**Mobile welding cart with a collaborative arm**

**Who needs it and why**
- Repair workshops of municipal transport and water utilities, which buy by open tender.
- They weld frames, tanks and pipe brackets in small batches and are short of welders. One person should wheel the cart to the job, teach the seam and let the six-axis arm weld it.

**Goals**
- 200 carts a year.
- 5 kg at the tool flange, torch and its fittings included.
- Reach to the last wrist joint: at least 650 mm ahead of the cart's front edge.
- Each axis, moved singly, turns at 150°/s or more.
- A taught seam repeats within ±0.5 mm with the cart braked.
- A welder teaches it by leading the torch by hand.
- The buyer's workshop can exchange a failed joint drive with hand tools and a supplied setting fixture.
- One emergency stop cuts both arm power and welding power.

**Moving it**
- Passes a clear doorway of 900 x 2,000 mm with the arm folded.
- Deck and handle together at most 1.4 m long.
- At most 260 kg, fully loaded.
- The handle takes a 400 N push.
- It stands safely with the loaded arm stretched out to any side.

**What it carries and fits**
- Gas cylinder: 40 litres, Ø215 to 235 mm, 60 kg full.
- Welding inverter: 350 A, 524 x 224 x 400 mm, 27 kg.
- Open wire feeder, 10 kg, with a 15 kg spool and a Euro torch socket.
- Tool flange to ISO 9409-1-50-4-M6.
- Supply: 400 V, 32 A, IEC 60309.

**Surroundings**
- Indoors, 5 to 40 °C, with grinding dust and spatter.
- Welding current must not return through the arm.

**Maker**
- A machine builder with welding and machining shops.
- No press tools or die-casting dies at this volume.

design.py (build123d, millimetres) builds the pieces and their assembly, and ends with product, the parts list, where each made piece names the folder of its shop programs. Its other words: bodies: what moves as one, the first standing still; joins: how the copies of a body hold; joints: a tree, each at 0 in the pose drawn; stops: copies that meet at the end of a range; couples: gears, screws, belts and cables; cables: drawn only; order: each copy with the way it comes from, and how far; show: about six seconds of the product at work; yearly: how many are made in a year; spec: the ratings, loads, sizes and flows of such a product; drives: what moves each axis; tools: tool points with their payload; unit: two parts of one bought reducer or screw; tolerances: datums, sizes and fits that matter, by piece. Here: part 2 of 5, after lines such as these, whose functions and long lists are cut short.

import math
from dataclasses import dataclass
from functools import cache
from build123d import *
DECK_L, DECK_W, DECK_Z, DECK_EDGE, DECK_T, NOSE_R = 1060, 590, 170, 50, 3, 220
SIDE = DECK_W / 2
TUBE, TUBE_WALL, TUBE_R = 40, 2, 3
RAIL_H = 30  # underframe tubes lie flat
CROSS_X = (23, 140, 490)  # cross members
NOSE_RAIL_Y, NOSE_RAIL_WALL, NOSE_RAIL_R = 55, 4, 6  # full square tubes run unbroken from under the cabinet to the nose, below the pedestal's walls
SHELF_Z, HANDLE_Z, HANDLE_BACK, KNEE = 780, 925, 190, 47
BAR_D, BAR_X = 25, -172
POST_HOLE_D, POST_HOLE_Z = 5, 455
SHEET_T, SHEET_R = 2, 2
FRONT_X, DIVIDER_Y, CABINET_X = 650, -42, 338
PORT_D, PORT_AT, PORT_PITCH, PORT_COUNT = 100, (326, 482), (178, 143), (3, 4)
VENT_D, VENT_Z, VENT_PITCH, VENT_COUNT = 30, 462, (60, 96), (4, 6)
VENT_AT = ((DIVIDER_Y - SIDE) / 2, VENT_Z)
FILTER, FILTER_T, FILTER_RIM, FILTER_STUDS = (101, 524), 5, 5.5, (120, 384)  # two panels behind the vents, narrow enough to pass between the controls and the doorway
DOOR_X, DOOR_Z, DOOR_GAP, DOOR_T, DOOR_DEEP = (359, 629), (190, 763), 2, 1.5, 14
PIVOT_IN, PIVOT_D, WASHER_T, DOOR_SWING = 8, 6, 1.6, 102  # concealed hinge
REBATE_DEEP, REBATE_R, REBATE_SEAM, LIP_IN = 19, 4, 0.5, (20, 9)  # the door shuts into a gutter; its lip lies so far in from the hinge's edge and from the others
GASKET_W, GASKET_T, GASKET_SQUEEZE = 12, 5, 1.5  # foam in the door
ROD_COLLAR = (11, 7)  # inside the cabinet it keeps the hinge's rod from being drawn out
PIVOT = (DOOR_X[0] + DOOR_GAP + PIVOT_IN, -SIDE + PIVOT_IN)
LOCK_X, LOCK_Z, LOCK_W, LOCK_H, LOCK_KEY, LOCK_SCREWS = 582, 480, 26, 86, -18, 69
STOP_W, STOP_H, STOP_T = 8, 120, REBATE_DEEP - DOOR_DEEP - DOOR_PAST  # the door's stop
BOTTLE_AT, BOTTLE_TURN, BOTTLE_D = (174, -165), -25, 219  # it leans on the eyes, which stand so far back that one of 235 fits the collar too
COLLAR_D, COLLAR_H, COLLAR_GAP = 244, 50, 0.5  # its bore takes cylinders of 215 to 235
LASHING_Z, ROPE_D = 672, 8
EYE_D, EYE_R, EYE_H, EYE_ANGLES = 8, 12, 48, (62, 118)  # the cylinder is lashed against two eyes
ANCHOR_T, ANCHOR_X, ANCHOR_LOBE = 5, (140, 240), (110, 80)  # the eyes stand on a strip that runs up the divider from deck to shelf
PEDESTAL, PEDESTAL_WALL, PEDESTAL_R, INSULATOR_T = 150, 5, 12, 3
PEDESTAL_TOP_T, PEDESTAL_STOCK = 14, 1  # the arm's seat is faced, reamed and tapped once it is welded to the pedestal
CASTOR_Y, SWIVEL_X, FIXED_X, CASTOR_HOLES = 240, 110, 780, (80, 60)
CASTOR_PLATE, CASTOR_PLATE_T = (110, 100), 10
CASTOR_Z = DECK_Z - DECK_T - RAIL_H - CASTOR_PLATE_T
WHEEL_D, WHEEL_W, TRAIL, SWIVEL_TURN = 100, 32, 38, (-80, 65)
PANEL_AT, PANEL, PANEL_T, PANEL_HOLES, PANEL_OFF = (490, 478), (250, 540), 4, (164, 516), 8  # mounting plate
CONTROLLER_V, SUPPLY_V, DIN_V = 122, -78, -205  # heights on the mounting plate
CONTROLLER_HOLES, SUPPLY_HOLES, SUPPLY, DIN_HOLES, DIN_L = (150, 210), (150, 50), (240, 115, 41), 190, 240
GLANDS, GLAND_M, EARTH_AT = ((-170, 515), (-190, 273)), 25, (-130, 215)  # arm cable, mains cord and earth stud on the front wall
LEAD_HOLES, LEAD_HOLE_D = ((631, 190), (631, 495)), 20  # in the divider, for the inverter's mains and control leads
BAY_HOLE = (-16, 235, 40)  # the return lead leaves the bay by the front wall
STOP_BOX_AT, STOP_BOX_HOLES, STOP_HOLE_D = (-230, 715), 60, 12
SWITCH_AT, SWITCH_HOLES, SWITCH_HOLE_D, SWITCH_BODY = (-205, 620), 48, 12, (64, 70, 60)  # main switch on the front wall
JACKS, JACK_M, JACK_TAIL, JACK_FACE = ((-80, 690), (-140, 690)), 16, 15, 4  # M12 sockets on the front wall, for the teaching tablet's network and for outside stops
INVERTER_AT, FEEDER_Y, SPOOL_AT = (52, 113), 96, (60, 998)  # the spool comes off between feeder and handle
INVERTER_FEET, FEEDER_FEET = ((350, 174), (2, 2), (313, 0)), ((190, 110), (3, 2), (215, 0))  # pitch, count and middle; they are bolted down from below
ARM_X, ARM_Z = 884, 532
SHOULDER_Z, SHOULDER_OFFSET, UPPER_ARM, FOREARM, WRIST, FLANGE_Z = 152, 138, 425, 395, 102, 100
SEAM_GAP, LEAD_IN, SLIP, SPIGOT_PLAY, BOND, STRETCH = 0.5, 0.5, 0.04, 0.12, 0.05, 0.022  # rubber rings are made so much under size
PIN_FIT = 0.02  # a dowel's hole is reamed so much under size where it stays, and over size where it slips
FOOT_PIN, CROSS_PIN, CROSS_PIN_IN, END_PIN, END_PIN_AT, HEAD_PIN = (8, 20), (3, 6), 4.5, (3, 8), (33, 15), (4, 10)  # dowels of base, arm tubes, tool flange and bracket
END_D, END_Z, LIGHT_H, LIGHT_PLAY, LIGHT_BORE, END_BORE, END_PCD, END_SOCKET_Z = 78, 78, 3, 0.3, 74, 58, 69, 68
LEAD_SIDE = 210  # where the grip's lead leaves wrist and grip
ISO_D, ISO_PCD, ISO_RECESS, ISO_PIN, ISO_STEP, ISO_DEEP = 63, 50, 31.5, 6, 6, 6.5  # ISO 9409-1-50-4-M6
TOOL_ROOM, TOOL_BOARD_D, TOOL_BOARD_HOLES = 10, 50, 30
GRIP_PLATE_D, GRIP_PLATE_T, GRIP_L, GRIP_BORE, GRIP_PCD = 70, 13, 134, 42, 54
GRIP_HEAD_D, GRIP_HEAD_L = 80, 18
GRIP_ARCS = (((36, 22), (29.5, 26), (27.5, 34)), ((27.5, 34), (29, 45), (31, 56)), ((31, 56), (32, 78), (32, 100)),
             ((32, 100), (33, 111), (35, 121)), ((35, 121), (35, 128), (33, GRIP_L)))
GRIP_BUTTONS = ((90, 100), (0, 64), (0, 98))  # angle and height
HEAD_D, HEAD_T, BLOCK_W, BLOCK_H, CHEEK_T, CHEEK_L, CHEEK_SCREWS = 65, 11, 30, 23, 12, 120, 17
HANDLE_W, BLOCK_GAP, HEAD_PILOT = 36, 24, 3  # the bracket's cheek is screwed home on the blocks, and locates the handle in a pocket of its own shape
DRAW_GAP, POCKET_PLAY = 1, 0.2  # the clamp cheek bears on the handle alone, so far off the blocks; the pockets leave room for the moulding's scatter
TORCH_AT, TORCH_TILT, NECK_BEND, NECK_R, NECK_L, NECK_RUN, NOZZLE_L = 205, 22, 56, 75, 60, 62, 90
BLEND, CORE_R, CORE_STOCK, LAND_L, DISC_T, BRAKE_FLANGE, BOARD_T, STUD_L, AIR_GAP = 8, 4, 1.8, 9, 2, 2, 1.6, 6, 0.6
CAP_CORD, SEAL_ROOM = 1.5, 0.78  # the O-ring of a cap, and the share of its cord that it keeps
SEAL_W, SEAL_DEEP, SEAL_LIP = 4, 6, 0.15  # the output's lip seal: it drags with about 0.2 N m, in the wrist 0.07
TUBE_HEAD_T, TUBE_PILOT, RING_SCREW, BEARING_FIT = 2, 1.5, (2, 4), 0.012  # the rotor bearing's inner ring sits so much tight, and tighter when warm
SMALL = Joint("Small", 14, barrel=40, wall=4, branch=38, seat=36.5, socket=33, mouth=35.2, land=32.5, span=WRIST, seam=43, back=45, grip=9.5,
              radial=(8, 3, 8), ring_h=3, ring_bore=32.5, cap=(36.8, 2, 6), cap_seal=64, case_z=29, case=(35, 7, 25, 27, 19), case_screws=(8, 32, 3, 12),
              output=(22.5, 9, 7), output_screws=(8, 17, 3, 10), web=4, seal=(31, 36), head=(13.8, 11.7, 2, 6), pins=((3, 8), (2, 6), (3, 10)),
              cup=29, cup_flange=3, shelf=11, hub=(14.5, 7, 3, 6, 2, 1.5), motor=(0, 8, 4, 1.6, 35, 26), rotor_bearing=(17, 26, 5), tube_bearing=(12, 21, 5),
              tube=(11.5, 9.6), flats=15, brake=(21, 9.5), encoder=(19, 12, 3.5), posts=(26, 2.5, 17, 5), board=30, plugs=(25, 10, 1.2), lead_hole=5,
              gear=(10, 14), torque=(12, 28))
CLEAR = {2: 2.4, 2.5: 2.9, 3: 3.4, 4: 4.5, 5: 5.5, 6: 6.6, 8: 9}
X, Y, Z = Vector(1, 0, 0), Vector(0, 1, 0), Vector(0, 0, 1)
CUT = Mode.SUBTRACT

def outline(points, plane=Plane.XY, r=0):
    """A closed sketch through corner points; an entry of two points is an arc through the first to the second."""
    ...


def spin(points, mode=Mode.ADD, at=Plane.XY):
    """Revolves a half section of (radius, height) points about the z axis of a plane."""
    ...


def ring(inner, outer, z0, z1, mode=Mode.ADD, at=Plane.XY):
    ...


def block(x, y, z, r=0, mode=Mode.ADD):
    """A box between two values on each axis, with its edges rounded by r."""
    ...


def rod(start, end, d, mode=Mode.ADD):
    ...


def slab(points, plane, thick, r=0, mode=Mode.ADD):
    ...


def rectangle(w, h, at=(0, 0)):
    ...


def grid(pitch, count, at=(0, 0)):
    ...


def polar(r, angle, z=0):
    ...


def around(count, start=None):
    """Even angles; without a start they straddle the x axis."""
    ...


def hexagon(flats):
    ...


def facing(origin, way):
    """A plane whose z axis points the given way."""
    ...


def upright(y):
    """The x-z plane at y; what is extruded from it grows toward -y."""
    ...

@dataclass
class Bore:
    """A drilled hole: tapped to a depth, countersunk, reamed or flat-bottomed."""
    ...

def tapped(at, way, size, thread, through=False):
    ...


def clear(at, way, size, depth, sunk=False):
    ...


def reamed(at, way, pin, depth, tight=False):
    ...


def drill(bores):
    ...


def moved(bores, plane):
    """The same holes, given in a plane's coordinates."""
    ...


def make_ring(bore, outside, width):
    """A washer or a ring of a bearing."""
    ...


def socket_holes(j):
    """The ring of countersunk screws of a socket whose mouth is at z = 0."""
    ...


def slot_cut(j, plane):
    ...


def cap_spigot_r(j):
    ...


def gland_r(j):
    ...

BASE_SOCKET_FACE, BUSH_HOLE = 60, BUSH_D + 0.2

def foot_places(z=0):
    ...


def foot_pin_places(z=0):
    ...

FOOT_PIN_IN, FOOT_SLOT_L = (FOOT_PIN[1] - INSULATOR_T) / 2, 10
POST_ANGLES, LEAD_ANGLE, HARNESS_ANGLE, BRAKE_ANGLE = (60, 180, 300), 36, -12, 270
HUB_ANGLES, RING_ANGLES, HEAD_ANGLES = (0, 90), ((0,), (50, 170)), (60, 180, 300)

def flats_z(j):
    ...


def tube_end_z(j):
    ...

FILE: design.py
def make_rotor(j):
    outer = j.motor[4] / 2 - AIR_GAP
    with BuildPart() as rotor:
        ring(j.motor[5] / 2, outer, j.stack_z - 2, j.motor[0] + 2)
        with Locations((0, 0, j.stack_z + j.motor[1] / 2)), PolarLocations(outer, 20):
            Box(4, 0.5, j.motor[1] + 4, mode=CUT)  # between the magnets
    return rotor.part


def make_brake_body(j):
    r, length = j.brake
    z, hub = j.brake_z, j.rotor_bearing[0] / 2 + 3.4
    with BuildPart() as body:
        spin([(hub, z), (j.cup, z), (j.cup, z - BRAKE_FLANGE), (r, z - BRAKE_FLANGE), (r, z - length), (hub, z - length), (hub, z - 4.2), (r - 3, z - 4.2), (r - 3, z - 2), (hub, z - 2)])
        drill([clear(polar(j.posts[0], a, z), -Z, j.posts[1], BRAKE_FLANGE + 1) for a in POST_ANGLES])
        slab(rectangle(j.cup, j.lead_hole, (r + j.cup / 2, 0)), Plane(Pos(0, 0, z - BRAKE_FLANGE) * Rot(0, 0, LEAD_ANGLE)), BRAKE_FLANGE, mode=CUT)  # for the motor's leads
    return body.part


def make_brake_disc(j):
    """It slides on the shaft's two flats."""
    z, bore = j.brake_z, j.rotor_bearing[0] / 2
    with BuildPart() as disc:
        ring(0, bore + 3, z - j.brake[1], flats_z(j))
        ring(0, j.brake[0] - 3.5, z - 4, z - 2.2)
        with BuildSketch(Plane.XY.offset(z)):
            Circle(bore)
            Rectangle(j.flats, 2 * bore, mode=Mode.INTERSECT)
        extrude(amount=-j.brake[1], mode=CUT)
    return disc.part


def encoder_ring(j, which):
    """Radii of the bore and the rim, height of the underside, and the set screws' threads, of the motor's ring (0) or the output's (1)."""
    bore, seat, z = ((j.rotor_bearing[0] / 2 - 0.015, j.shaft_flats / 2, j.encoder_z - j.encoder[2]), (j.tube[0] / 2 + 0.01, j.tube[0] / 2, tube_end_z(j)))[which]
    rim = j.encoder[which]
    return bore, rim, z, [Bore(polar(rim, a, z + j.encoder[2] / 2), -polar(1, a), RING_SCREW[0], rim - seat + 0.2, flat=True) for a in RING_ANGLES[which]]


def make_encoder_ring(j, which):
    bore, rim, z, screws = encoder_ring(j, which)
    with BuildPart() as part:
        ring(bore, rim, z, z + j.encoder[2])
        drill(screws)
    return part.part


def make_motor_encoder_reader(j):
    with BuildPart() as part:
        block((-4, 4), (-j.encoder[0], -j.encoder[1] - 1.5), (j.board_z, j.encoder_z - j.encoder[2] - 0.4))
    return part.part


def make_output_encoder_reader(j):
    with BuildPart() as part:
        block((-2.5, 2.5), (-j.encoder[1], 4 - j.encoder[1]), (j.board_z, tube_end_z(j) - 0.3))
    return part.part


def make_standoff(j):
    _, size, length, flats = j.posts
    with BuildPart() as post:
        slab(hexagon(flats), Plane.XY, length)
        rod((0, 0, 0), (0, 0, -STUD_L), size)
        rod((0, 0, length), (0, 0, length - 6), size, CUT)
    return post.part


def make_lip_seal(j):
    """Its lip points outward, against the dust."""
    (land, seat), z = j.seal, j.seam - SEAL_DEEP
    with BuildPart() as seal:
        spin([(seat + 0.1, z), (seat + 0.1, z + SEAL_W), (seat - 1.5, z + SEAL_W), (seat - 1.5, z + 1.2), (land + 2, z + 1.2), (land + 0.5, z + 3.6), (land - SEAL_LIP, z + 3.2), (land + 1.2, z)])
    return seal.part


def make_cap_seal(j):
    """Drawn as it is stretched on the spigot."""
    with BuildPart() as part:
        Torus((cap_spigot_r(j) + gland_r(j)) / 2, CAP_CORD / 2)
    return part.part


# ---- Tool flange, in the coordinates of the last joint's output

END_MOUTH = Plane.XY.offset(SMALL.shoulder)
END_SOCKET_FACE, BUTTON_Z, BUTTON_D, LEAD_WAY = 37, 87, 9, polar(1, LEAD_SIDE)


def wrist_end_section():
    j, r = SMALL, END_D / 2
    z, top = j.shoulder, j.shoulder + j.grip
    return [(j.socket + LEAD_IN, z), (j.seat, z), (j.seat, top), (r - 0.5, top), (r, top + 0.5), (r, END_Z), (END_BORE / 2 + LEAD_IN, END_Z), (END_BORE / 2, END_Z - LEAD_IN),
            (END_BORE / 2, top + 0.5), (j.socket, top + 0.5), (j.socket, z + LEAD_IN)]


def wrist_end_holes():
    screws = [tapped(polar(END_PCD / 2, a, END_Z), -Z, 3, 7) for a in around(6, 0)] + [reamed(polar(*END_PIN_AT, END_Z), -Z, END_PIN[0], END_PIN[1] / 2 + 1, tight=True)]
    socket = [Bore(polar(END_D / 2, LEAD_SIDE, END_SOCKET_Z), -LEAD_WAY, 15, END_D / 2 - END_SOCKET_FACE, flat=True), tapped(polar(END_SOCKET_FACE, LEAD_SIDE, END_SOCKET_Z), -LEAD_WAY, 12, 9.5, True)]
    return screws + socket + moved(socket_holes(SMALL), END_MOUTH)


def make_wrist_end():
    with BuildPart() as part:
        spin(wrist_end_section())
        slot_cut(SMALL, END_MOUTH)
        drill(wrist_end_holes())
    return part.part


def make_light_ring():
    return make_ring(LIGHT_BORE, END_D, LIGHT_H)


TOOL_FLOOR, LIGHT_Z = END_Z + TOOL_ROOM, END_Z + LIGHT_PLAY


def tool_flange_section():
    r, neck, step, pilot = END_D / 2, LIGHT_BORE / 2 - 0.2, FLANGE_Z - ISO_STEP, END_BORE / 2 - SLIP / 2
    return [(0, TOOL_FLOOR), (pilot - 2, TOOL_FLOOR), (pilot - 2, END_Z - 2), (pilot - 0.3, END_Z - 2), (pilot, END_Z - 1.7), (pilot, END_Z), (neck, END_Z), (neck, LIGHT_Z + LIGHT_H),
            (r, LIGHT_Z + LIGHT_H), (r, step - 0.5), (r - 0.5, step), (ISO_D / 2, step), (ISO_D / 2, FLANGE_Z),
            (ISO_RECESS / 2 + LEAD_IN, FLANGE_Z), (ISO_RECESS / 2, FLANGE_Z - LEAD_IN), (ISO_RECESS / 2, FLANGE_Z - ISO_DEEP), (0, FLANGE_Z - ISO_DEEP)]


END_SCREW_Z, LIGHT_PORTS, PIPE_D, PIPE_Z, LAMP_R = END_Z + 10, 6, 2, END_Z + LIGHT_H / 2, 22.5


def tool_flange_holes():
    """The dowel's hole has a flat floor, which keeps it shut toward the button's bore and the board."""
    pockets = [Bore(polar(END_PCD / 2, a, FLANGE_Z), -Z, 5.8, FLANGE_Z - END_SCREW_Z, flat=True) for a in around(6, 0)]
    screws = [clear(polar(END_PCD / 2, a, END_SCREW_Z), -Z, 3, END_SCREW_Z - END_Z + 0.1) for a in around(6, 0)]
    iso = [tapped(polar(ISO_PCD / 2, a, FLANGE_Z), -Z, 6, 7.5) for a in around(4)] + [Bore(polar(ISO_PCD / 2, 90, FLANGE_Z), -Z, ISO_PIN, ISO_DEEP + 0.5, flat=True, ream=True)]
    board = [tapped((x, 0, TOOL_FLOOR), Z, 2.5, 4) for x in (-TOOL_BOARD_HOLES / 2 - 4, TOOL_BOARD_HOLES / 2 + 4)]
    button = [Bore(Vector(0, END_D / 2, BUTTON_Z), -Y, BUTTON_D, 14, ream=True)]
    ports = [Bore(polar(LIGHT_BORE / 2, a, PIPE_Z), -polar(1, a), PIPE_D, 11) for a in around(LIGHT_PORTS)]
    return pockets + screws + iso + board + button + ports + [reamed(polar(*END_PIN_AT, END_Z), Z, END_PIN[0], END_PIN[1] / 2 + 1)]


def make_tool_flange():
    with BuildPart() as part:
        spin(tool_flange_section())
        drill(tool_flange_holes())
    return part.part


def make_tool_board():
    """Drives the light ring and reads the buttons."""
    with BuildPart() as board:
        Cylinder(TOOL_BOARD_D / 2, BOARD_T, align=(Align.CENTER, Align.CENTER, Align.MIN))
        with GridLocations(TOOL_BOARD_HOLES + 8, 0, 2, 1):
            Hole(2.7 / 2)
    return board.part


def make_light_pipe():
    """Its mitred end turns a lamp's light out to the ring."""
    with BuildPart() as pipe:
        rod((LAMP_R - PIPE_D / 2, 0, PIPE_Z), (LIGHT_BORE / 2 - 0.3, 0, PIPE_Z), PIPE_D - BOND)
        split(bisect_by=facing((LAMP_R, 0, PIPE_Z), X + Z))
    return pipe.part


def make_flange_button():
    with BuildPart() as button:
        spin([(0, -10), (4.2, -10), ((BUTTON_D - BOND) / 2, -9.5), ((BUTTON_D - BOND) / 2, 0), (3.5, 0.5), (3.2, 0), (0, 0.3)])
    return button.part


# ---- Grip, bracket and torch, in the flange's coordinates

def grip_plate_section():
    r, pilot = GRIP_PLATE_D / 2 - SLIP / 2, ISO_RECESS / 2 - SLIP / 2
    return [(10, -4), (pilot - LEAD_IN, -4), (pilot, LEAD_IN - 4), (pilot, 0), (r, 0), (r, GRIP_PLATE_T - LEAD_IN), (r - LEAD_IN, GRIP_PLATE_T), (10, GRIP_PLATE_T)]


GRIP_SCREW_Z, GRIP_BOLT_Z = 7, 6
FLANGE_PIN_L, DIAMOND_LAND, DIAMOND_W = 12, 1, 4.4  # the grip plate's diamond pin


def grip_plate_holes():
    pockets = [Bore(polar(ISO_PCD / 2, a, GRIP_PLATE_T), -Z, 11, GRIP_PLATE_T - GRIP_BOLT_Z, flat=True) for a in around(4)]
    bolts = [clear(polar(ISO_PCD / 2, a, GRIP_BOLT_Z), -Z, 6, GRIP_BOLT_Z + 0.1) for a in around(4)]
    radial = [tapped(polar(GRIP_PLATE_D / 2, a, GRIP_SCREW_Z), -polar(1, a), 4, 8.5) for a in around(4, 15)]
    return pockets + bolts + radial + [reamed(polar(ISO_PCD / 2, 90), Z, ISO_PIN, GRIP_PLATE_T + 1, tight=True)]


def make_flange_pin():
    """The pilot places the grip plate, and this pin only clocks it: its head is relieved to two lands, which are set across the radius.."""
    r, head, half = ISO_PIN / 2, (ISO_PIN - PIN_FIT) / 2, FLANGE_PIN_L / 2
    with BuildPart() as pin:
        spin([(0, -half), (head - LEAD_IN, -half), (head, LEAD_IN - half), (head, 0), (r, 0), (r, half - LEAD_IN), (r - LEAD_IN, half), (0, half)])
        with BuildSketch():
            Circle(ISO_PIN)
            Polygon((r, DIAMOND_LAND / 2), (0, DIAMOND_W / 2), (-r, DIAMOND_LAND / 2), (-r, -DIAMOND_LAND / 2), (0, -DIAMOND_W / 2), (r, -DIAMOND_LAND / 2), align=None, mode=CUT)
        extrude(amount=-half, mode=CUT)
    return pin.part


def make_grip_plate():
    with BuildPart() as part:
        spin(grip_plate_section())
        drill(grip_plate_holes())
    return part.part


def grip_section():
    """Its rim covers the flange's spigot."""
    r, socket, bore, rim = GRIP_HEAD_D / 2, GRIP_PLATE_D / 2, GRIP_BORE / 2, 1 - ISO_STEP
    return [(socket + LEAD_IN, rim), (r - 0.5, rim), (r, rim + 0.5), (r, GRIP_HEAD_L), GRIP_ARCS[0][0], *[arc[1:] for arc in GRIP_ARCS], (bore + LEAD_IN, GRIP_L), (bore, GRIP_L - LEAD_IN),
            (bore, GRIP_PLATE_T + 7), (socket - 5, GRIP_PLATE_T), (socket, GRIP_PLATE_T), (socket, rim + LEAD_IN)]


BUTTON_FACE, GRIP_LEAD_Z, GRIP_LEAD_D, GRIP_LEAD_HOLE = 30, 34, 4.5, 6.5


def grip_screw_holes():
    return [clear(polar(GRIP_HEAD_D / 2, a, GRIP_SCREW_Z), -polar(1, a), 4, 6, sunk=True) for a in around(4, 15)]


def head_places(z):
    return [polar(GRIP_PCD / 2, a, z) for a in (30, 150, 210, 330)]


def grip_holes():
    spots = [Bore(polar(BUTTON_FACE + 4, a, z), -polar(1, a), 15, 4, flat=True) for a, z in GRIP_BUTTONS]
    buttons = [tapped(polar(BUTTON_FACE, a, z), -polar(1, a), 12, 11, True) for a, z in GRIP_BUTTONS]
    lead = Bore(polar(GRIP_ARCS[0][2][0], LEAD_SIDE, GRIP_LEAD_Z), -LEAD_WAY, GRIP_LEAD_HOLE, 8)
    pin = reamed(polar(GRIP_PCD / 2, 270, GRIP_L), -Z, HEAD_PIN[0], HEAD_PIN[1] / 2 + 1, tight=True)
    return grip_screw_holes() + spots + buttons + [lead, pin] + [tapped(p, -Z, 4, 9.5) for p in head_places(GRIP_L)]


def make_grip():
    with BuildPart() as part:
        spin(grip_section())
        drill(grip_holes())
    return part.part


def make_grip_grommet():
    with BuildPart() as sleeve:
        ring(GRIP_LEAD_D / 2, GRIP_LEAD_HOLE / 2 + 0.1, GRIP_BORE / 2 - 0.5, GRIP_ARCS[0][2][0] + 1.5, at=facing((0, 0, GRIP_LEAD_Z), LEAD_WAY))
    return sleeve.part


HEAD_SCREW_Z, CHEEK_IN = 6, 8


def block_outline():
    return rectangle(BLOCK_W, BLOCK_GAP - DRAW_GAP, (0, DRAW_GAP / 2))


def block_threads(z):
    return [tapped((x, y, z), way, 5, 10.5) for y, way in ((BLOCK_GAP / 2, -Y), (DRAW_GAP - BLOCK_GAP / 2, Y)) for x in (-CHEEK_SCREWS / 2, CHEEK_SCREWS / 2)]


def head_holes():
    pockets = [Bore(p, -Z, 7.5, HEAD_T - HEAD_SCREW_Z, flat=True) for p in head_places(HEAD_T)]
    pin = reamed(polar(GRIP_PCD / 2, 270), Z, HEAD_PIN[0], HEAD_PIN[1] / 2 + 1)
    return pockets + [clear(p, -Z, 4, HEAD_SCREW_Z + 0.1) for p in head_places(HEAD_SCREW_Z)] + [pin]


def make_bracket_head():
    with BuildPart() as part:
        ring(0, HEAD_D / 2, 0, HEAD_T)
        ring(0, (GRIP_BORE - SLIP) / 2, -HEAD_PILOT, 0)  # pilot
        slab(block_outline(), Plane.XY.offset(HEAD_T), BLOCK_H)
        drill(head_holes() + block_threads(HEAD_T + CHEEK_IN))
    return part.part


def make_bracket_foot():
    with BuildPart() as part:
        slab(block_outline(), Plane.XY, BLOCK_H)
        drill(block_threads(BLOCK_H - CHEEK_IN))
    return part.part


CHEEK_SCREW_Z, POCKET_DEEP = 7, (HANDLE_W - BLOCK_GAP) / 2


def cheek_places(z):
    return [Vector(x, y, z) for x, y in grid((CHEEK_SCREWS, CHEEK_L - 2 * CHEEK_IN), (2, 2))]


def cheek_holes():
    pockets = [Bore(p, -Z, 9, CHEEK_T - CHEEK_SCREW_Z, flat=True) for p in cheek_places(CHEEK_T)]
    return pockets + [clear(p, -Z, 5, CHEEK_SCREW_Z + 1) for p in cheek_places(CHEEK_SCREW_Z)]


def cheek_pocket(side):
    """The handle's outline where it crosses the cheek on this side of it: the bends of its back and belly place it lengthwise too."""
    turned = [Vector(x, z).rotate(Axis.Z, TORCH_TILT) for x, z in HANDLE_SIDE]
    return Face(outline([(p.X, -side * p.Y) for p in turned[::-side]], r=HANDLE_R).wire().offset_2d(POCKET_PLAY))


def cheek(side):
    with BuildPart() as part:
        slab(rectangle(BLOCK_W, CHEEK_L), Plane.XY, CHEEK_T)
        extrude(cheek_pocket(side), POCKET_DEEP, dir=Z, mode=CUT)
        drill(cheek_holes())
    return part.part


def make_bracket_cheek():
    return cheek(1)


def make_clamp_cheek():
    """Its screws draw it up until 0.3 is left at the blocks. Both cheeks then spring with about 1.5 kN."""
    return cheek(-1)


# The torch's x runs along its handle from the middle of the bracket; its neck bends toward z.
NECK_WAY = Vector(math.cos(math.radians(NECK_BEND)), 0, math.sin(math.radians(NECK_BEND)))
NECK_TURNED = Vector(NECK_L + NECK_R * NECK_WAY.Z, 0, NECK_R * (1 - NECK_WAY.X))
NOZZLE = facing(NECK_TURNED + NECK_WAY * NECK_RUN, NECK_WAY)
HANDLE_BACK_X, HANDLE_NOSE_X, HANDLE_R = -136, 34, 7
HANDLE_SIDE = [(HANDLE_NOSE_X, -13), (HANDLE_NOSE_X, 14), (14, 27), (-44, 26), (-50, 18), (-64, 16), (-78, 20), (-92, 16), (-108, 18), (-122, 24), (HANDLE_BACK_X, 15),
               (HANDLE_BACK_X, -15), (-124, -23), (-112, -18), (-10, -22)]
SPRING_R, SPRING_DROOP, SPRING_TURN = 160, 22, 37


def make_torch_handle():
    with BuildPart() as handle:
        slab(HANDLE_SIDE, upright(HANDLE_W / 2), HANDLE_W, r=HANDLE_R)
        chamfer([e for f in handle.faces().filter_by(Axis.Y) for e in f.edges()], 2)
        drill([Bore(Vector(x, s * HANDLE_W / 2, z), -s * Y, 5, 1.5, flat=True) for s in (1, -1) for x, z in ((-123, -12), (-122, 13))])  # screws of the halves
    return handle.part


def make_torch_trigger():
    with BuildPart() as trigger:
        slab([(-46, 25.9), (-2, 26.7), (-2, 29), (-44, 38), (-49, 36)], upright(8), 16)
        add(make_torch_handle(), mode=CUT)
    return trigger.part


def make_torch_neck():
    with BuildPart() as neck:
        with BuildLine():
            Line((HANDLE_NOSE_X, 0, 0), (NECK_L, 0, 0))
            TangentArc((NECK_L, 0, 0), NECK_TURNED, tangent=X)
            Line(NECK_TURNED, NOZZLE.origin)
        with BuildSketch(Plane.YZ.offset(HANDLE_NOSE_X)):
            Circle(8)
        sweep()
        ring(7, 10, -12, 0, at=NOZZLE)
    return neck.part


def make_torch_tip_holder():
    """Brass diffuser with the contact tip and the end of the wire."""
    with BuildPart() as part:
        spin([(0, 0), (10, 0), (10, 12), (8.5, 12), (8.5, 34), (5, 38), (5, 60), (3, 62), (3, NOZZLE_L - 3), (0.6, NOZZLE_L - 1), (0.6, NOZZLE_L + 4), (0, NOZZLE_L + 4)], at=NOZZLE)
    return part.part


def make_torch_nozzle():
    with BuildPart() as part:
        spin([(8.5, 12), (11, 12), (11, 32), (11.6, 33), (11.6, 50), (11, 51), (11, NOZZLE_L - 14), (9.3, NOZZLE_L), (8, NOZZLE_L), (8.5, NOZZLE_L - 14)], at=NOZZLE)
    return part.part


def cable_spring(start, way, toward, radius, turn, d, coils):
    """A coiled cable guard that curves from start; also gives its end and the way it leaves."""
    centre, spots = start + toward * radius, []
    for k in range(2 * coils + 1):
        a = math.radians(turn * k / (2 * coils))
        spots.append((centre + (way * math.sin(a) - toward * math.cos(a)) * radius, way * math.cos(a) + toward * math.sin(a)))
    wires = [Wire.make_circle(d / 2 - 1.5 * (1 - k % 2), Plane(p, x_dir=way.cross(toward), z_dir=w)) for k, (p, w) in enumerate(spots)]
    return Solid.make_loft(wires, ruled=True), *spots[-1]


@cache
def torch_spring():
    return cable_spring(Vector(HANDLE_BACK_X + 3, 0, 0), (-X).rotate(Axis.Y, SPRING_DROOP), Z.rotate(Axis.Y, SPRING_DROOP), SPRING_R, SPRING_TURN, 27, 14)


def make_torch_spring():
    with BuildPart() as part:
        add(torch_spring()[0])
        split(bisect_by=Plane.YZ.offset(HANDLE_BACK_X), keep=Keep.BOTTOM)
    return part.part


# ---- Cart: tubes lie along their own z, sheets are drawn where they stand

def corner(centre, r, start, end):
    """An entry for outline(): the arc about a centre between two angles."""
    return tuple((centre[0] + r * math.cos(math.radians(a)), centre[1] + r * math.sin(math.radians(a))) for a in ((start + end) / 2, end))


def deck_edge(less=0):
    """From the right rear corner round the nose to the left one."""
    x, y, r = DECK_L - NOSE_R, SIDE - NOSE_R, NOSE_R - less
    return [(0, less - SIDE), (x, less - SIDE), corner((x, -y), r, -90, 0), (DECK_L - less, y), corner((x, y), r, 0, 90), (0, SIDE - less)]


DECK_UNDER = DECK_Z - DECK_T


INVERTER_BOLTS = [(x + INVERTER_AT[0], y + INVERTER_AT[1]) for x, y in grid(*INVERTER_FEET)]
FEEDER_BOLTS = [(x, y + FEEDER_Y) for x, y in grid(*FEEDER_FEET) if x > TUBE]


def make_deck():
    with BuildPart() as deck:
        slab(deck_edge(), Plane.XY.offset(DECK_UNDER), DECK_T)
        drill([clear((x, y, DECK_Z), -Z, 8, DECK_T + 1) for x, y in INVERTER_BOLTS])
    return deck.part


def make_skirt():
    with BuildPart() as skirt:
        slab(deck_edge(), Plane.XY.offset(DECK_Z - DECK_EDGE), DECK_EDGE - DECK_T)
        slab(deck_edge(DECK_T), Plane.XY, DECK_Z, mode=CUT)
    return skirt.part


REAR_STRIP = (DECK_W - 2 * DECK_T, DECK_EDGE - DECK_T)


def flat_plate(size, thick, holes=()):
    with BuildPart() as plate:
        slab(rectangle(*size), Plane.XY, thick)
        if holes:
            drill(holes)
    return plate.part


def make_rear_strip():
    return flat_plate(REAR_STRIP, DECK_T)

def box_tube(w, h, length, start=0, end=0, wall=TUBE_WALL, r=TUBE_R):
    """Its ends are mitred by the angles start and end, which tilt them about y."""
    with BuildPart() as tube:
        with BuildSketch(Plane.XY.offset(-w)):
            RectangleRounded(w, h, r)
            RectangleRounded(w - 2 * wall, h - 2 * wall, r - wall, mode=CUT)
        extrude(amount=length + 2 * w)
        for z, angle, keep in ((0, start, Keep.TOP), (length, end, Keep.BOTTOM)):
            split(bisect_by=facing((0, 0, z), (-math.tan(math.radians(angle)), 0, 1)), keep=keep)
    return tube.part


RAIL_Y, RAIL_Z = SIDE - DECK_T - TUBE / 2, DECK_UNDER - RAIL_H / 2
POST_Y, KNEE_Z, MITRE = SIDE - TUBE / 2, HANDLE_Z - KNEE, 22.5
CAP_T = SHEET_T
TUBES = {  # width, height, length, mitres, wall and corner radius
    "Side rail": (TUBE, RAIL_H, DECK_L - NOSE_R - DECK_T),
    "Cross member": (TUBE, RAIL_H, 2 * RAIL_Y - TUBE),
    "Nose rail": (TUBE, TUBE, DECK_L - DECK_T - CROSS_X[-1] - TUBE / 2, 0, 0, NOSE_RAIL_WALL, NOSE_RAIL_R),
    "Outrigger": (TUBE, RAIL_H, RAIL_Y - NOSE_RAIL_Y - TUBE),
    "Post": (TUBE, TUBE, KNEE_Z - DECK_Z, 0, MITRE),
    "Knee": (TUBE, TUBE, KNEE * math.sqrt(2), -MITRE, MITRE),
    "Handle arm": (TUBE, TUBE, HANDLE_BACK + TUBE / 2 - KNEE - CAP_T, -MITRE, 0),
    "Cross rail": (TUBE, TUBE, DECK_W - 2 * TUBE),
    "Cabinet rail": (TUBE, RAIL_H, SIDE + DIVIDER_Y - CAP_T),
}
BAR_L, BAR_WALL = DECK_W - 2 * TUBE, 2
PEDESTAL_L = ARM_Z - INSULATOR_T - PEDESTAL_TOP_T - DECK_Z


def make_side_rail():
    return box_tube(*TUBES["Side rail"])


def make_cross_member():
    return box_tube(*TUBES["Cross member"])


def make_nose_rail():
    return box_tube(*TUBES["Nose rail"])


def make_outrigger():
    """From a nose rail out over a front castor."""
    return box_tube(*TUBES["Outrigger"])


def post_holes():
    return [Bore(Vector(-TUBE / 2, 0, POST_HOLE_Z - DECK_Z), X, POST_HOLE_D, TUBE_WALL + 1)]


def make_post():
    with BuildPart() as post:
        add(box_tube(*TUBES["Post"]))
        drill(post_holes())
    return post.part


def make_knee():
    return box_tube(*TUBES["Knee"])


def make_handle_arm():
    return box_tube(*TUBES["Handle arm"])


def make_cross_rail():
    return box_tube(*TUBES["Cross rail"])


def make_cabinet_rail():
    return box_tube(*TUBES["Cabinet rail"])


def make_handle_bar():
    return make_ring(BAR_D - 2 * BAR_WALL, BAR_D, BAR_L)


def make_pedestal():
    return box_tube(PEDESTAL, PEDESTAL, PEDESTAL_L, wall=PEDESTAL_WALL, r=PEDESTAL_R)


def rounded_plate(size, r, thick, holes=()):
    with BuildPart() as plate:
        slab(rectangle(*size), Plane.XY, thick, r)
        if holes:
            drill(holes)
    return plate.part


def make_handle_cap():
    return rounded_plate((TUBE, TUBE), TUBE_R, CAP_T)


def make_rail_cap():
    return rounded_plate((TUBE, RAIL_H), TUBE_R, CAP_T)


def pedestal_holes():
    dowels = [reamed(p, -Z, FOOT_PIN[0], FOOT_PIN_IN + 1, tight=True) for p in foot_pin_places(PEDESTAL_TOP_T)]
    return [tapped(p, -Z, 8, PEDESTAL_TOP_T + 0.1, True) for p in foot_places(PEDESTAL_TOP_T)] + dowels + [Bore(Vector(0, 0, PEDESTAL_TOP_T), -Z, 20, PEDESTAL_TOP_T + 1)]


def make_pedestal_top():
    return rounded_plate((PEDESTAL, PEDESTAL), PEDESTAL_R, PEDESTAL_TOP_T, pedestal_holes())


def insulator_holes():
    return [Bore(p, -Z, BUSH_HOLE, INSULATOR_T + 0.5) for p in foot_places(INSULATOR_T) + foot_pin_places(INSULATOR_T)]


def make_insulating_plate():
    return rounded_plate((PEDESTAL, PEDESTAL), PEDESTAL_R, INSULATOR_T, insulator_holes())


def castor_plate_holes():
    return [tapped((x, y, 0), Z, 8, CASTOR_PLATE_T + 0.1, True) for x, y in grid(CASTOR_HOLES, (2, 2))]


def make_castor_plate():
    return rounded_plate(CASTOR_PLATE, 3, CASTOR_PLATE_T, castor_plate_holes())


WALL_X = FRONT_X - SHEET_T
BEND_R = SHEET_R + SHEET_T


def folded_wall(side, x0):
    """A side wall whose top is folded in as far as the divider."""
    y, z = side * (SIDE - BEND_R), SHELF_Z - BEND_R
    out = 0 if side > 0 else 180
    profile = [(side * SIDE, DECK_Z), (side * SIDE, z), corner((y, z), BEND_R, out, 90), (DIVIDER_Y, SHELF_Z), (DIVIDER_Y, SHELF_Z - SHEET_T), (y, SHELF_Z - SHEET_T),
               corner((y, z), SHEET_R, 90, out), (side * (SIDE - SHEET_T), DECK_Z)]
    slab(profile, Plane.YZ.offset(x0), WALL_X - x0)


PORTS = grid(PORT_PITCH, PORT_COUNT, PORT_AT)


def make_side_panel():
    """The inverter bay's wall and the feeder's shelf."""
    with BuildPart() as panel:
        folded_wall(1, TUBE)
        drill([Bore(Vector(x, SIDE, z), -Y, PORT_D, SHEET_T + 1, flat=True) for x, z in PORTS])
        drill([clear((x, y, SHELF_Z), -Z, 6, SHEET_T + 1) for x, y in FEEDER_BOLTS])
    return panel.part


DOOR_AT, DOOR_WAY = (sum(DOOR_X) / 2, sum(DOOR_Z) / 2), (DOOR_X[1] - DOOR_X[0], DOOR_Z[1] - DOOR_Z[0])


def cabinet_holes():
    return [Bore(Vector(*PIVOT, SHELF_Z), -Z, PIVOT_D + 1, SHEET_T + 1)]


def make_cabinet_shell():
    with BuildPart() as shell:
        folded_wall(-1, CABINET_X)
        slab(rectangle(*DOOR_WAY, DOOR_AT), upright(SHEET_T + 1 - SIDE), SHEET_T + 2, r=1, mode=CUT)
        drill(cabinet_holes())
    return shell.part


def wall_plate(points, holes, plane):
    """A sheet drawn in a plane's coordinates, with round holes (u, v, diameter)."""
    with BuildPart() as wall:
        slab(points, plane, SHEET_T)
        drill([Bore(plane.from_local_coords((u, v, 0)), plane.z_dir, d, SHEET_T + 1, flat=True) for u, v, d in holes])
    return wall.part


def divider_flat():
    top = SHELF_Z - SHEET_T
    standoffs = [(x, z, STANDOFF_HOLE) for x, z in grid(PANEL_HOLES, (2, 2), PANEL_AT)]
    return [(TUBE, DECK_Z), (WALL_X, DECK_Z), (WALL_X, top), (TUBE, top)], standoffs + [(x, z, LEAD_HOLE_D) for x, z in LEAD_HOLES], upright(DIVIDER_Y + SHEET_T)


def vent_wall_flat():
    y, top = SHEET_T - SIDE, SHELF_Z - SHEET_T
    points = [(y, DECK_Z), (DIVIDER_Y, DECK_Z), (DIVIDER_Y, top), (y + SHEET_R, top), corner((y + SHEET_R, top - SHEET_R), SHEET_R, 90, 180)]
    return points, [(u, v, VENT_D) for u, v in grid(VENT_PITCH, VENT_COUNT, VENT_AT)], Plane.YZ.offset(CABINET_X)


STOP_BOX_SCREWS, SWITCH_SCREWS = grid((STOP_BOX_HOLES, 0), (2, 1), STOP_BOX_AT), grid((SWITCH_HOLES, 0), (2, 1), SWITCH_AT)


def front_wall_flat():
    y, z = SIDE - BEND_R, SHELF_Z - BEND_R
    points = [(-SIDE, DECK_Z), (SIDE, DECK_Z), (SIDE, z), corner((y, z), BEND_R, 0, 90), (-y, SHELF_Z), corner((-y, z), BEND_R, 90, 180)]
    holes = [(u, v, GLAND_M + 0.5) for u, v in GLANDS] + [(u, v, JACK_M + 0.2) for u, v in JACKS] + [BAY_HOLE, (*STOP_BOX_AT, STOP_HOLE_D), (*SWITCH_AT, SWITCH_HOLE_D)]
    return points, holes + [(u, v, CLEAR[4]) for u, v in STOP_BOX_SCREWS + SWITCH_SCREWS], Plane.YZ.offset(WALL_X)


STANDOFF_HOLE = 7.1


def make_divider():
    return wall_plate(*divider_flat())


def make_vent_wall():
    return wall_plate(*vent_wall_flat())


def make_front_wall():
    return wall_plate(*front_wall_flat())


DOOR = (DOOR_WAY[0] - 2 * DOOR_GAP, DOOR_WAY[1] - 2 * DOOR_GAP)
DOOR_R = 1.5
DOOR_PLANE = Plane((DOOR_AT[0], -SIDE, DOOR_AT[1]), x_dir=X, z_dir=Y)
LOCK_CUT = (LOCK_W - 4, LOCK_H - 6), (LOCK_X - DOOR_AT[0], DOOR_AT[1] - LOCK_Z)


def door_holes():
    return [Bore(Vector(PIVOT_IN - DOOR[0] / 2, s * DOOR[1] / 2, PIVOT_IN), -s * Y, PIVOT_D + 0.2, DOOR_T + 1) for s in (1, -1)]


def make_door():
    """A shallow tray; z = 0 is its outer face."""
    r = DOOR_R + DOOR_T
    w, h = DOOR[0] / 2 - r, DOOR[1] / 2 - r
    with BuildPart() as door:
        block((-w, w), (-h, h), (0, DOOR_T))
        for angle, out, half in ((0, w, h), (90, h, w), (180, w, h), (270, h, w)):
            flange = [(out, 0), corner((out, r), r, -90, 0), (out + r, DOOR_DEEP), (out + DOOR_R, DOOR_DEEP), (out + DOOR_R, r), corner((out, r), DOOR_R, 0, -90)]
            slab(flange, Plane(Rot(0, 0, angle) * upright(half).location), 2 * half)
        slab(rectangle(*LOCK_CUT[0], LOCK_CUT[1]), Plane.XY, DOOR_T, r=1, mode=CUT)
        drill(door_holes())
    return door.part


# The gutter and the gasket are drawn in the door's coordinates. Hoops of flat bar: inside size, middle, and where they begin and end in depth
LIP_LINE, LIP_AT = (DOOR[0] - sum(LIP_IN), DOOR[1] - 2 * LIP_IN[1]), ((LIP_IN[0] - LIP_IN[1]) / 2, 0)
JAMB = (DOOR_WAY[0] + 2, DOOR[1] + 2 * WASHER_T), (0, 0), (SHEET_T, REBATE_DEEP)
LIP = (LIP_LINE[0] - SHEET_T, LIP_LINE[1] - SHEET_T), LIP_AT, (DOOR_T + GASKET_T - GASKET_SQUEEZE, REBATE_DEEP)


def grown(size, by):
    return size[0] + 2 * by, size[1] + 2 * by


def hoop(size, at, depths):
    """Bent from flat bar, and welded shut in the middle of its lower side."""
    plane, deep = Plane.XY.offset(depths[0]), depths[1] - depths[0]
    slab(rectangle(*grown(size, SHEET_T), at), plane, deep, r=REBATE_R + SHEET_T)
    slab(rectangle(*size, at), plane, deep, r=REBATE_R, mode=CUT)
    block((at[0] - REBATE_SEAM / 2, at[0] + REBATE_SEAM / 2), (0, size[1]), depths, mode=CUT)


def jamb_holes():
    return [Bore(Vector(PIVOT_IN - DOOR[0] / 2, s * (JAMB[0][1] / 2 + SHEET_T), PIVOT_IN), -s * Y, PIVOT_D + 0.4, SHEET_T + 1) for s in (1, -1)]


def make_door_jamb():
    """The gutter's outer wall; it carries the hinge's rod."""
    with BuildPart() as jamb:
        hoop(*JAMB)
        drill(jamb_holes())
    return jamb.part


def make_door_lip():
    """The gutter's inner wall; its edge presses into the gasket."""
    with BuildPart() as lip:
        hoop(*LIP)
    return lip.part


def make_door_frame():
    """The gutter's floor; the lock's tongue goes behind it."""
    with BuildPart() as frame:
        slab(rectangle(*grown(JAMB[0], SHEET_T)), Plane.XY.offset(REBATE_DEEP), SHEET_T, r=REBATE_R + SHEET_T)
        slab(rectangle(*LIP[0], LIP_AT), Plane.XY.offset(REBATE_DEEP), SHEET_T, r=REBATE_R, mode=CUT)
    return frame.part


def make_door_gasket():
    with BuildPart() as gasket:
        slab(rectangle(*grown(LIP_LINE, GASKET_W / 2), LIP_AT), Plane.XY.offset(DOOR_T), GASKET_T)
        slab(rectangle(*grown(LIP_LINE, -GASKET_W / 2), LIP_AT), Plane.XY.offset(DOOR_T), GASKET_T, mode=CUT)
    return gasket.part


ROD_L, ROD_HEAD = SHELF_Z - DECK_Z - 5, (10, 2)


def make_hinge_rod():
    with BuildPart() as part:
        spin([(0, -ROD_L), (PIVOT_D / 2 - 0.3, -ROD_L), (PIVOT_D / 2, 0.3 - ROD_L), (PIVOT_D / 2, 0), (ROD_HEAD[0] / 2, 0), (ROD_HEAD[0] / 2, ROD_HEAD[1]), (0, ROD_HEAD[1])])
    return part.part


def make_door_stop():
    return flat_plate((STOP_W, STOP_H), STOP_T)


def make_cylinder_collar():
    with BuildPart() as collar:
        ring(COLLAR_D / 2 - DECK_T, COLLAR_D / 2, 0, COLLAR_H)
        block((0, COLLAR_D), (-COLLAR_GAP / 2, COLLAR_GAP / 2), (0, COLLAR_H), mode=CUT)  # welded seam
    return collar.part


EYE_AT = [polar((BOTTLE_D + EYE_D) / 2, a) for a in EYE_ANGLES]  # from the cylinder's axis
EYE_L = DIVIDER_Y - ANCHOR_T - BOTTLE_AT[1] - EYE_AT[0].Y


def anchor_flat():
    (left, right), (tip, tall), top = ANCHOR_X, ANCHOR_LOBE, SHELF_Z - SHEET_T
    low, high, run = LASHING_Z - tall / 2, LASHING_Z + tall / 2, left - tip
    return [(left, DECK_Z), (right, DECK_Z), (right, top), (left, top), (left, high + run), (tip, high), (tip, low), (left, low - run)], upright(DIVIDER_Y)


def make_lashing_anchor():
    with BuildPart() as strip:
        slab(*anchor_flat(), ANCHOR_T)
    return strip.part


def make_lashing_eye():
    """A staple; the middle of its back is the origin, its legs run along y."""
    with BuildPart() as eye:
        with BuildLine():
            FilletPolyline((0, EYE_L, -EYE_H / 2), (0, 0, -EYE_H / 2), (0, 0, EYE_H / 2), (0, EYE_L, EYE_H / 2), radius=EYE_R)
        with BuildSketch(facing((0, EYE_L, -EYE_H / 2), -Y)):
            Circle(EYE_D / 2)
        sweep()
    return eye.part


def unit_screws():
    """Where the controller and the supply are screwed to the mounting plate from behind."""
    return grid(CONTROLLER_HOLES, (2, 2), (0, CONTROLLER_V)) + grid(SUPPLY_HOLES, (2, 2), (0, SUPPLY_V))


def panel_threads():
    return [tapped((u, v, PANEL_T), -Z, 4, PANEL_T + 0.1, True) for u, v in grid((DIN_HOLES, 0), (2, 1), (0, DIN_V))]


def panel_holes():
    return [(u, v, CLEAR[4]) for u, v in unit_screws()] + [(u, v, CLEAR[5]) for u, v in grid(PANEL_HOLES, (2, 2))]


def make_mounting_plate():
    return rounded_plate(PANEL, 3, PANEL_T, [Bore(Vector(u, v, PANEL_T), -Z, d, PANEL_T + 1) for u, v, d in panel_holes()] + panel_threads())


# ---- Bought for the cart

AXLE_Z = WHEEL_D / 2 - CASTOR_Z
LEG_Y, LEG_T, CASTOR_T, PEDAL_W, PEDAL_REACH, PEDAL_AT = 20, 2.5, 3, 30, 145, (-45, 0, -16.5)


def castor_plate():
    slab(rectangle(100, 85), Plane.XY.offset(-CASTOR_T), CASTOR_T, r=8)
    drill([clear((x, y, 0), -Z, 8, CASTOR_T + 0.1) for x, y in grid(CASTOR_HOLES, (2, 2))])


def castor_legs(side_view, x):
    for y in (LEG_Y + LEG_T, -LEG_Y):
        slab(side_view, upright(y), LEG_T)
    rod((x, -LEG_Y - 9, AXLE_Z), (x, LEG_Y + 9, AXLE_Z), 10)
    for y in (LEG_Y + LEG_T + 5, -LEG_Y - LEG_T):
        slab([(u + x, v + AXLE_Z) for u, v in hexagon(15)], upright(y), 5)


def make_fixed_fork():
    with BuildPart() as fork:
        castor_plate()
        castor_legs([(30, -CASTOR_T), (-30, -CASTOR_T), (-22, AXLE_Z + 10), (-14, AXLE_Z - 6), ((0, AXLE_Z - 14), (14, AXLE_Z - 6)), (22, AXLE_Z + 10)], 0)
    return fork.part


def make_swivel_plate():
    with BuildPart() as plate:
        castor_plate()
        ring(0, 30, -8, -CASTOR_T)
        rod((0, 0, -8), (0, 0, -18), 14)
        ring(0, 11, -20, -18)
    return plate.part


def make_swivel_fork():
    with BuildPart() as fork:
        ring(7.1, 32, -17.9, -8.1)
        castor_legs([(24, -15), (-32, -15), (-TRAIL - 14, AXLE_Z), ((-TRAIL - 4, AXLE_Z - 13.4), (-TRAIL + 11, AXLE_Z - 8))], -TRAIL)
        block((PEDAL_AT[0] + 1.6, -26), (-PEDAL_W / 2, PEDAL_W / 2), (-18, -15))
    return fork.part


def make_brake_pedal():
    """Its tread reaches out from under the deck while the castor trails."""
    with BuildPart() as pedal:
        slab([(-45, -15), (-72, -19), (-110, -28), (-PEDAL_REACH, -28), (-PEDAL_REACH, -31), (-110, -31), (-71, -22), (-45, -18), ((-43.5, -16.5), (-45, -15))], upright(PEDAL_W / 2), PEDAL_W)
    return pedal.part


def make_wheel_hub():
    with BuildPart() as hub:
        half = [(5.05, LEG_Y - 0.3), (13, LEG_Y - 0.3), (15, 15), (32, 13), (34, 15.5), (39, 15.5)]
        spin(half + [(r, -z) for r, z in half[::-1]])
        for face in (Plane.XY.offset(12), Plane.XY.reverse().offset(12)):
            with BuildSketch(face):
                with PolarLocations(34, 6):
                    Circle(13)
                Circle(31.5, mode=Mode.INTERSECT)
            extrude(amount=4, mode=CUT)  # scallops
    return hub.part


def make_tyre():
    r, w = WHEEL_D / 2, WHEEL_W / 2
    with BuildPart() as tyre:
        spin([(39, -w), (r - 6, -w), ((r - 2, 2 - w), (r - 0.6, 6 - w)), (r, 0), (r - 0.6, w - 6), ((r - 2, w - 2), (r - 6, w)), (39, w)])
    return tyre.part


LOCK_DEEP, LOCK_LOW, TONGUE_Y, TONGUE_PLAY = REBATE_DEEP + SHEET_T, 9, 46, 0.2


def lock_threads():
    return [Bore(Vector(0, y, LOCK_LOW), -Z, 3, 7, flat=True) for y in (-LOCK_SCREWS / 2, LOCK_SCREWS / 2)]


def make_lock_case():
    """Flush cabinet lock; z = 0 lies on the door's face and z points into the cabinet."""
    with BuildPart() as case:
        slab(rectangle(LOCK_W, LOCK_H), Plane.XY.offset(-3), 3, r=2)
        slab(rectangle(LOCK_CUT[0][0] - 0.2, LOCK_CUT[0][1] - 0.2), Plane.XY, LOCK_DEEP, r=1)
        for y in (-LOCK_SCREWS / 2, LOCK_SCREWS / 2):
            block((-LOCK_W, LOCK_W), (y - 6, y + 6), (LOCK_LOW, LOCK_DEEP), mode=CUT)
        drill(lock_threads())
        slab(rectangle(LOCK_W - 8, 42, (0, -16)), Plane.XY.offset(-3), 0.6, r=1, mode=CUT)
        ring(0, 6.05, -4, LOCK_DEEP + 1, CUT, Plane((0, -LOCK_KEY, 0)))
        ring(0, 8.05, -4, -0.9, CUT, Plane((0, -LOCK_KEY, 0)))
    return case.part


def make_lock_bridge():
    """Its legs bear on the inside of the door."""
    with BuildPart() as bridge:
        block((-14, 14), (-5, 5), (DOOR_T, LOCK_LOW + 2.5))
        block((-12, 12), (-6, 6), (0, LOCK_LOW + 0.5), mode=CUT)
        drill([clear((0, 0, LOCK_LOW + 2.5), -Z, 3, 3)])
    return bridge.part


def make_lock_cam():
    with BuildPart() as cam:
        spin([(0, -4), (8, -4), (8, -1), (6, -1), (6, LOCK_DEEP + 0.1), (8, LOCK_DEEP + 0.1), (8, LOCK_DEEP + 1), (0, LOCK_DEEP + 1)])
        slab([(-9, -9), (TONGUE_Y, -7), (TONGUE_Y, 7), (-9, 9)], Plane.XY.offset(LOCK_DEEP + TONGUE_PLAY), 3, r=3)
        block((-0.8, 0.8), (-4, 4), (-4, 6), mode=CUT)  # keyway
    return cam.part


def make_weld_stud(length=12):
    with BuildPart() as stud:
        spin([(0, 0), (3.75, 0), (3.75, 0.8), (3, 0.8), (3, length), (0, length)])
    return stud.part


def make_panel_standoff():
    """Self-clinching, M5; z = 0 is the sheet's far face."""
    return make_ring(5, STANDOFF_HOLE, PANEL_OFF + SHEET_T)


def unit_threads(pitch):
    return [Bore(Vector(u, v, 0), Z, 4, 6, flat=True) for u, v in grid(pitch, (2, 2))]


SUPPLY_POSTS = SUPPLY[0] / 2 - 10


def make_controller():
    with BuildPart() as box:
        block((-90, 90), (-122, 122), (0, 45), 2)
        with Locations((0, 20, 45)), GridLocations(10, 0, 14, 1):
            Box(5, 150, 8, mode=CUT)  # fins
        for y in (-105, -85):
            block((-75, 75), (y - 6, y + 6), (45, 55))  # input and output plugs
        drill(unit_threads(CONTROLLER_HOLES))
    return box.part


def make_power_supply():
    long, wide, tall = SUPPLY
    with BuildPart() as box:
        block((-long / 2, long / 2), (-wide / 2, wide / 2), (0, tall))
        block((SUPPLY_POSTS - 9, long), (-wide, wide), (12, tall), mode=CUT)
        with Locations((SUPPLY_POSTS, 0, 17)), GridLocations(0, 9.5, 1, 9):
            Box(12, 8, 10)  # terminals
        ring(8, 28, tall - 3, tall, CUT, Plane((-55, 0, 0)))  # fan
        drill(unit_threads(SUPPLY_HOLES))
    return box.part


def make_din_rail():
    """EN 60715, 35 x 7.5."""
    half = [(13.5, 0), (13.5, 6.5), (17.5, 6.5), (17.5, 7.5), (12.5, 7.5), (12.5, 1)]
    with BuildPart() as rail:
        slab(half + [(-v, z) for v, z in half[::-1]], Plane.YZ.offset(-DIN_L / 2), DIN_L)
        drill([clear((u, v, 1), -Z, 4, 2) for u, v in grid((DIN_HOLES, 0), (2, 1))])
    return rail.part


def make_rail_device(width, height, deep):
    with BuildPart() as device:
        block((-width / 2, width / 2), (-height / 2, height / 2), (4, 0.65 * deep))
        block((-width / 2, width / 2), (-22, 22), (0.65 * deep, deep))
        block((-width, width), (-17.5, 17.5), (6.5, 7.5), mode=CUT)
        block((-width, width), (-16.9, 16.9), (0, 7), mode=CUT)
        for y in ((-17.5, -16), (-21, -18.7)):
            block((-width, width), y, (6.5 if y[0] > -18 else 0, 22), mode=CUT)  # the lower hook is a spring
    return device.part


def stop_box_threads():
    return [Bore(Vector(u, 0, 0), Z, 4, 10, flat=True) for u in (-STOP_BOX_HOLES / 2, STOP_BOX_HOLES / 2)]


def make_stop_box():
    """x along the wall, z out of it."""
    with BuildPart() as box:
        block((-60, 60), (-30, 30), (0, 36), 7)
        for y in (-13, 13):
            rod((-61, y, 20), (61, y, 20), 14)  # start and record buttons
        drill(stop_box_threads() + [Bore(Vector(0, 0, 0), Z, 20, 3, flat=True)])  # and the knock-out for its lead
    return box.part


def make_stop_mushroom():
    with BuildPart() as button:
        spin([(0, 36), (11, 36), (11, 48), (19, 50), (19, 56), ((10, 59.5), (0, 60.5))])
    return button.part


def switch_threads():
    return [Bore(Vector(u, 0, 0), -Z, 4, 12, flat=True) for u in (-SWITCH_HOLES / 2, SWITCH_HOLES / 2)]


def make_main_switch():
    """x along the wall; z = 0 lies on its inner face."""
    wide, tall, deep = SWITCH_BODY
    with BuildPart() as body:
        block((-wide / 2, wide / 2), (-tall / 2, tall / 2), (-deep, 0), 2)
        block((-3.05, 3.05), (-3.05, 3.05), (-14, 0), mode=CUT)
        drill(switch_threads())
    return body.part


SWITCH_PLATE_T = 4


def make_switch_handle():
    """Plate, grip with its eye for a padlock, and square shaft; z = 0 lies on the wall's outer face."""
    with BuildPart() as handle:
        slab(rectangle(SWITCH_BODY[0], SWITCH_BODY[0]), Plane.XY, SWITCH_PLATE_T, r=5)
        ring(0, 19, SWITCH_PLATE_T, 12)
        block((-6, 6), (-26, 26), (10, 32), 2)
        rod((-7, 17, 22), (7, 17, 22), 8, CUT)
        block((-3, 3), (-3, 3), (-SHEET_T - 12, 0))
        drill([clear(b.at + Z * SWITCH_PLATE_T, -Z, 4, SWITCH_PLATE_T + 1) for b in switch_threads()])
    return handle.part


JACK_THREAD = 9


def make_panel_socket():
    """IEC 61076-2-101, M12; z = 0 lies on the wall's outer face."""
    r, floor = JACK_M / 2, JACK_FACE - JACK_THREAD
    with BuildPart() as socket:
        spin([(0, -JACK_TAIL), (r, -JACK_TAIL), (r, 0), (10, 0), (10, JACK_FACE - 0.4), (9.6, JACK_FACE), (6, JACK_FACE), (6, floor), (4.2, floor), (4.2, JACK_FACE - 0.5), (0, JACK_FACE - 0.5)])
    return socket.part


def make_socket_plug(d, length):
    """A cap or a plug without a lead; z = 0 lies on the socket's face."""
    with BuildPart() as plug:
        spin([(4.35, 0.5 - JACK_THREAD), (6, 0.5 - JACK_THREAD), (6, 0), (d / 2, 0), (d / 2, length - 1), (d / 2 - 1, length), (0, length), (0, 0), (4.35, 0)])
    return plug.part


def make_vent_filter():
    """A filter mat between two steel meshes, in a frame; the mesh is drawn closed."""
    with BuildPart() as panel:
        slab(rectangle(*FILTER), Plane.XY, FILTER_T, r=3)
        slab(rectangle(FILTER[0] - 2 * FILTER_RIM, FILTER[1] - 2 * FILTER_RIM), Plane.XY.offset(FILTER_T - 1), 1, r=3, mode=CUT)
        with GridLocations(*FILTER_STUDS, 1, 2):
            Cylinder(9, FILTER_T, align=(Align.CENTER, Align.CENTER, Align.MIN))
            Hole(4)
    return panel.part


def collar_thread():
    return Bore(Vector(ROD_COLLAR[0] / 2, 0, ROD_COLLAR[1] / 2), -X, 3, (ROD_COLLAR[0] - PIVOT_D) / 2 + 0.5, flat=True)


def make_rod_collar():
    with BuildPart() as collar:
        ring((PIVOT_D + SLIP) / 2, ROD_COLLAR[0] / 2, 0, ROD_COLLAR[1])
        drill([collar_thread()])
    return collar.part


def make_grommet(hole, bore, flange):
    with BuildPart() as grommet:
        r, rim = hole / 2, flange / 2
        spin([(bore / 2, -2), (rim, -2), (rim, 0), (r, 0), (r, SHEET_T), (rim, SHEET_T), (rim, SHEET_T + 2), (bore / 2, SHEET_T + 2)])
    return grommet.part


# ---- Gas cylinder and regulator: z = 0 is the deck, the outlet points to +y

OUTLET_Z, OUTLET_M, FLOW_Y, GUARD_SCREW = 1358, 22.9, 148, (0, -52, 1324)  # outlet G5/8
BUMPER_Z = (1068, 1090)
